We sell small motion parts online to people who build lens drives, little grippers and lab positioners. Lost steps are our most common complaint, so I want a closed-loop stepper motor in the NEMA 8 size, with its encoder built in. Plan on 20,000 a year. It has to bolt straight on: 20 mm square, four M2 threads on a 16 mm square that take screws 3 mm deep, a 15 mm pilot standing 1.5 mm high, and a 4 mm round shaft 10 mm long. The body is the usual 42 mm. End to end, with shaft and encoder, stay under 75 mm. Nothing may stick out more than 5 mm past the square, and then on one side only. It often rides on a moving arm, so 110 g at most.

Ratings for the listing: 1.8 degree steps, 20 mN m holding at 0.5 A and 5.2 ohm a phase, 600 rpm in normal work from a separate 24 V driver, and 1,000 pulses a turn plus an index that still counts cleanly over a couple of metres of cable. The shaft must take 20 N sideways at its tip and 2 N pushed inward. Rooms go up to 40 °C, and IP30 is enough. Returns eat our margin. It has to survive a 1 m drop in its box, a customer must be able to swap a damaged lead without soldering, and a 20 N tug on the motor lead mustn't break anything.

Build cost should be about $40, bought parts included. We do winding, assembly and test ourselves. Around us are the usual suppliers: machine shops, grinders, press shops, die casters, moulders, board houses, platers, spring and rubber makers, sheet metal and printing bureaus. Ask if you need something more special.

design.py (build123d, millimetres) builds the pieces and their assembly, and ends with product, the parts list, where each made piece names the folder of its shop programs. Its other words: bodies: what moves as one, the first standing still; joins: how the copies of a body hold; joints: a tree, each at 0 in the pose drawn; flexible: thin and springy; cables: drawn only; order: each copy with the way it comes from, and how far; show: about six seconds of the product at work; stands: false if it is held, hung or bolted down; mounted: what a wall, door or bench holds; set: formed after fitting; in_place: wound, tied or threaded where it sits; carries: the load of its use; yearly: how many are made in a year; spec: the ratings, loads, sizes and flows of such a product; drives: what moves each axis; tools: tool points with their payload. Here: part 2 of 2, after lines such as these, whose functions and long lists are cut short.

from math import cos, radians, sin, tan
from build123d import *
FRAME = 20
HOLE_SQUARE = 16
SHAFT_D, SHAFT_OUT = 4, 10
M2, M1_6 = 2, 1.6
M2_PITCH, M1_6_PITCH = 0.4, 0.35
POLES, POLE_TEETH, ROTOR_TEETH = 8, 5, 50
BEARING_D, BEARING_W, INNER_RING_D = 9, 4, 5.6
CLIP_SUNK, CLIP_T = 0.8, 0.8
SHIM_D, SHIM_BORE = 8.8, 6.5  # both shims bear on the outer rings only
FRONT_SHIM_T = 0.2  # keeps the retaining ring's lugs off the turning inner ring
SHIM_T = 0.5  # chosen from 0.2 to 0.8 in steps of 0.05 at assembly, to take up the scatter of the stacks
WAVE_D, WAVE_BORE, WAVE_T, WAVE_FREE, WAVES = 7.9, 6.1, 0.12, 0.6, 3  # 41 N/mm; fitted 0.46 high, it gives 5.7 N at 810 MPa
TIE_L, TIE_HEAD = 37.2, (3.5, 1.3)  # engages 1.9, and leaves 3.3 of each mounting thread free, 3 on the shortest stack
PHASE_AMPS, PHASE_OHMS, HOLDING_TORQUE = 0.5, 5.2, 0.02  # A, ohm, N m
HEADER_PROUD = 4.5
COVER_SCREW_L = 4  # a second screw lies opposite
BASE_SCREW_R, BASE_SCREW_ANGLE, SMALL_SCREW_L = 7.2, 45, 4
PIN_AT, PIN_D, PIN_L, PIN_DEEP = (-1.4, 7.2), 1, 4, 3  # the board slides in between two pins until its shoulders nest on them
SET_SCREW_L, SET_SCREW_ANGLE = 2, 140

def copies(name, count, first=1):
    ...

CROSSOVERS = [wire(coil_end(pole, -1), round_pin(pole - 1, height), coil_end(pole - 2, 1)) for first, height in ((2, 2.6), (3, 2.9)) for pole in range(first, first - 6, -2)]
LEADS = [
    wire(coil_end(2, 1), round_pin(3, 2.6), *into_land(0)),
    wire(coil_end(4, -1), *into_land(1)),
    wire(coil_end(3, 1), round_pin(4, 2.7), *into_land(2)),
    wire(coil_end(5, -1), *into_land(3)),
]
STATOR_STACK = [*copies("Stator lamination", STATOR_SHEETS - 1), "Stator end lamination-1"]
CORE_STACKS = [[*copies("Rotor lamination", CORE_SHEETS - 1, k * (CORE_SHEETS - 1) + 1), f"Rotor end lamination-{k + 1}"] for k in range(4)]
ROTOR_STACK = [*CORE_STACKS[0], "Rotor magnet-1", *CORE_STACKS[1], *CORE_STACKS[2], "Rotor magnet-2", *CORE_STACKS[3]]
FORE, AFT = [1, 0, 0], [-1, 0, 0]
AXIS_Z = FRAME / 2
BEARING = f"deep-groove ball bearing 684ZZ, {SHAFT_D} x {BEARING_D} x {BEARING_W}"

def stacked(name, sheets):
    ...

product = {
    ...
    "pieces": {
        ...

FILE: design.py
        # the balls are drawn on the inner ring, without their cage
        "Bearing inner ring": {"bought": BEARING, "material": "bearing steel 100Cr6", "finish": "steel", "grams": 0.45},
        "Bearing outer ring": {"bought": BEARING, "material": "bearing steel 100Cr6", "finish": "steel", "grams": 0.55},
        "Retaining ring": {"bought": f"internal retaining ring DIN 472 {BEARING_D} x {CLIP_T}", "material": "spring steel", "finish": "blackened steel", "flexible": True, "grams": 0.2},
        "Front shim": {"bought": f"shim ring {SHIM_BORE} x {SHIM_D} x {FRONT_SHIM_T}", "material": "spring steel", "finish": "blackened steel", "grams": 0.04},
        "Shim": {"bought": f"shim ring {SHIM_BORE} x {SHIM_D} x {SHIM_T}", "material": "spring steel", "finish": "steel", "grams": 0.11},
        "Wave washer": {"bought": f"bearing preload wave washer {WAVE_BORE} x {WAVE_D} x {WAVE_T}, 5.7 N", "material": "spring steel", "finish": "blackened steel", "flexible": True, "grams": 0.02},
        "Locating pin": {"bought": f"coiled spring pin ISO 8750 {PIN_D} x {PIN_L}", "material": "spring steel", "finish": "steel", "grams": 0.02},
        "Winding header": {"bought": "JST S6B-ZR header, 6 ways, 1 A 50 V", "material": "PA6", "finish": "#ecd9c3 plastic", "grams": 0.25},
        "Encoder header": {"bought": "Molex PicoBlade 53048-0810 header, 8 ways, 1 A 125 V", "material": "PA6", "finish": "#e6d3a8 plastic", "grams": 0.25},
        "Code disc": {"bought": "glass code disc 11 x 5 x 0.3, 250 chrome lines and index", "material": "glass", "finish": "clear", "grams": 0.06},
        "Fork sensor": {"bought": "optical encoder fork sensor with locating pegs, 3 channels, 4 x interpolation, 5 V 25 mA", "material": "PC", "finish": "black plastic", "grams": 0.2},
        # its filled epoxy is entered as FR4
        "Line driver": {"bought": "quad RS-422 line driver, TSSOP-16, 5 V, for up to 125 C", "material": "FR4", "finish": "black plastic", "grams": 0.06},
        # every screw goes in with medium-strength thread locker, which is not listed as a join
        "Tie screw": {"bought": f"pan head cross-recess tie screw JIS B 1111 M2 x {TIE_L}", "material": "steel", "finish": "blackened steel", "grams": 1,
                      "threads": [{"male": True, "d": M2, "pitch": M2_PITCH, "from": [0, 0, 6 - TIE_L], "to": [0, 0, -TIE_L]}]},
        "Base screw": {"bought": f"ISO7045 M1.6x{SMALL_SCREW_L}"},
        "Board screw": {"bought": f"ISO7045 M1.6x{SMALL_SCREW_L}"},
        "Set screw": {"bought": f"ISO4026 M2x{SET_SCREW_L}"},
        "Cover screw": {"bought": f"countersunk cross-recess screw ISO 7046 M1.6 x {COVER_SCREW_L}", "material": "stainless steel 304", "finish": "stainless steel", "grams": 0.07,
                        "threads": [{"male": True, "d": M1_6, "pitch": M1_6_PITCH, "from": [0, 0, -0.8], "to": [0, 0, -COVER_SCREW_L]}]},
    },
    "bodies": {
        "stator": ["Front cap-1"],
        "rotor": ["Shaft-1", *ROTOR_STACK, *copies("Spacer", 2), *copies("Bearing inner ring", 2), "Disc hub-1", "Set screw-1", "Code disc-1"],
    },
    "joins": [
        *[[a, b, "press"] for stack in (STATOR_STACK, *CORE_STACKS) for a, b in zip(stack, stack[1:])],  # interlocks
        *[[sheet, "Shaft-1", "press"] for stack in CORE_STACKS for sheet in stack],
        *[[f"Rotor magnet-{k + 1}", sheet, "glue"] for k in range(2) for sheet in (CORE_STACKS[2 * k][-1], CORE_STACKS[2 * k + 1][0])],
        *[[inner, "Shaft-1", "press"] for inner in copies("Bearing inner ring", 2)],
        *[[turns, end, "tie"] for turns in copies("Coil", POLES) for end in ("Front insulator-1", "Rear insulator-1")],
        ["Winding header-1", "Winding board-1", "solder"],
        ["Rear insulator-1", "Winding board-1", "stake"],
        ["Header holder-1", "Rear cap-1", "stake"],
        ["Retaining ring-1", "Front cap-1", "snap"],
        *[[pin, "Encoder base-1", "press"] for pin in copies("Locating pin", 2)],
        ["Code disc-1", "Disc hub-1", "glue"],
        ["Fork sensor-1", "Encoder board-1", "solder"],
        ["Line driver-1", "Encoder board-1", "solder"],
        ["Encoder header-1", "Encoder board-1", "solder"],
    ],
    "joints": [{"name": "shaft", "type": "hinge", "on": "stator", "moves": "rotor", "at": [0, 0, AXIS_Z], "axis": FORE}],
    # A stepper is rated by its holding torque, with both phases on; at this speed, 600 rpm, it pulls about 0.7 of it
    "drives": [{"joint": "shaft", "by": ["Coil-1", "Rotor magnet-1"], "rated": HOLDING_TORQUE, "peak": HOLDING_TORQUE, "speed": 3600, "brake": False}],
    "tools": [{"on": "Shaft-1", "at": [SHAFT_OUT, 0, AXIS_Z], "payload_kg": 2}],  # the 20 N that the shaft may bear across its axis
    # The driver is a unit of its own, so the wiring ends at the two headers. It halves the current at rest and trips on position error, and the machine's stop button takes its 24 V away.
    # Phase A: H-bridge of the driver, 24 V chopped to 0.5 A; winding header pins 1 and 3 (1 A), board tracks 0.6 wide, two leads, four coils, 5.2 ohm.
    # Phase B: the same, on pins 4 and 6.
    # Encoder: 5 V, 0.15 A from the driver, on encoder header pins 1 and 2, to the fork sensor and the line driver; A, B and index go back as RS-422 pairs on pins 3 to 8.
    # There is no brake and no fan.
    "cables": [*LEADS, *CROSSOVERS],
    # the laminations are stacked and interlocked inside their dies; here they are put on one by one
    "order": [
        stacked("stack", STATOR_STACK),
        {"group": "connector", "steps": [{"put": ["Winding board-1"]}, {"put": ["Winding header-1"], "from": FORE, "travel": 5}]},
        {"group": "wound stator", "steps": [
            {"put": ["@stack"]},  # honed
            {"put": copies("Slot liner", POLES), "from": FORE, "travel": 35},
            {"put": ["Front insulator-1"], "from": FORE, "travel": 20},
            {"put": ["Rear insulator-1"], "from": AFT, "travel": 20},
            *[{"put": [turns], "in_place": "wound"} for turns in copies("Coil", POLES)],
            # the four ends wait on the insulator's wire pins; once the board is staked they are laid into its grooves and soldered
            {"put": ["@connector"], "from": AFT, "travel": 10}]},
        *[stacked(f"core {k + 1}", stack) for k, stack in enumerate(CORE_STACKS)],
        {"group": "rotor", "steps": [
            {"put": ["Shaft-1"]},
            # from the middle outward, so that no core is pressed over the whole seat; a fixture clocks each by its teeth
            *[{"put": [part], "from": AFT, "travel": 40} for part in ("@core 2", "Rotor magnet-1", "@core 1", "Spacer-2")],
            *[{"put": [part], "from": FORE, "travel": 40} for part in ("@core 3", "Rotor magnet-2", "@core 4", "Spacer-1")],
            # the cores are ground, cleaned and oiled before the bearings go on
            {"put": ["Bearing inner ring-1", "Bearing outer ring-1"], "from": FORE, "travel": 20},
            {"put": ["Bearing inner ring-2", "Bearing outer ring-2"], "from": AFT, "travel": 25}]},
        {"group": "rear end", "steps": [
            {"put": ["Rear cap-1"]},
            {"put": ["Header holder-1"], "from": FORE, "travel": 12},
            {"put": ["Wave washer-1"], "from": FORE, "travel": 10},
            {"put": ["Shim-1"], "from": FORE, "travel": 10}]},
        {"group": "pinned base", "steps": [{"put": ["Encoder base-1"]}, {"put": copies("Locating pin", 2), "from": AFT, "travel": 5}]},
        {"group": "code wheel", "steps": [{"put": ["Disc hub-1"]}, {"put": ["Code disc-1"], "from": AFT, "travel": 5}]},
        {"group": "reader", "steps": [
            {"put": ["Encoder board-1"]},
            {"put": ["Line driver-1"], "from": AFT, "travel": 5},
            {"put": ["Fork sensor-1"], "from": FORE, "travel": 5},
            {"put": ["Encoder header-1"], "from": AFT, "travel": 5}]},
        {"put": ["Front cap-1"]},
        {"put": ["Retaining ring-1"], "from": FORE, "travel": 5},
        {"put": ["Front shim-1"], "from": AFT, "travel": 10},
        {"put": ["@wound stator"], "from": AFT, "travel": 10},
        {"put": ["@rotor"], "from": AFT, "travel": 55},
        {"put": ["@rear end"], "from": AFT, "travel": 25},
        {"put": copies("Tie screw", 4), "from": AFT, "travel": 42},
        {"put": ["@pinned base"], "from": AFT, "travel": 15},
        {"put": copies("Base screw", 2), "from": AFT, "travel": 15},
        {"put": ["@code wheel"], "from": AFT, "travel": 12},
        {"put": ["Set screw-1"], "from": [0, round(cos(radians(SET_SCREW_ANGLE)), 4), -round(sin(radians(SET_SCREW_ANGLE)), 4)], "travel": 10},
        {"put": ["@reader"], "from": [0, 1, 0], "travel": 22},
        {"put": copies("Board screw", 2), "from": AFT, "travel": 10},
        {"put": ["Encoder cover-1"], "from": AFT, "travel": 18},
        {"put": ["Cover screw-1"], "from": [0, -1, 0], "travel": 10},
        {"put": ["Cover screw-2"], "from": [0, 1, 0], "travel": 10},
    ],
    "show": [
        *[{"move": {"shaft": angle}, "seconds": 0.6} for angle in (90, 180, 270, 360)],
        {"move": {"shaft": 1080}, "seconds": 2, "steady": True},
        {"move": {"shaft": 0}, "seconds": 2},
    ],
    "stands": False,
    "mounted": ["Front cap-1"],
    "carries": [{"on": ["Shaft-1"], "newtons": 20}],
    "spec": {
        "grams": 100,
        "size": [67, FRAME + HEADER_PROUD, FRAME],
        "volts": 24, "watts": 2.6, "ip": 30,  # the driver's supply, and the windings' loss with both phases on
        "mates": [["Front cap-1", f"holes {HOLE_SQUARE}"]],
        "loads": [{"on": "Shaft-1", "newtons": 20, "way": [0, 0, -1], "at": [SHAFT_OUT, 0, AXIS_Z]},
                  {"on": "Shaft-1", "newtons": 2, "way": AFT, "at": [SHAFT_OUT, 0, AXIS_Z]},
                  {"joint": "shaft", "newton_metres": HOLDING_TORQUE}],
    },
}
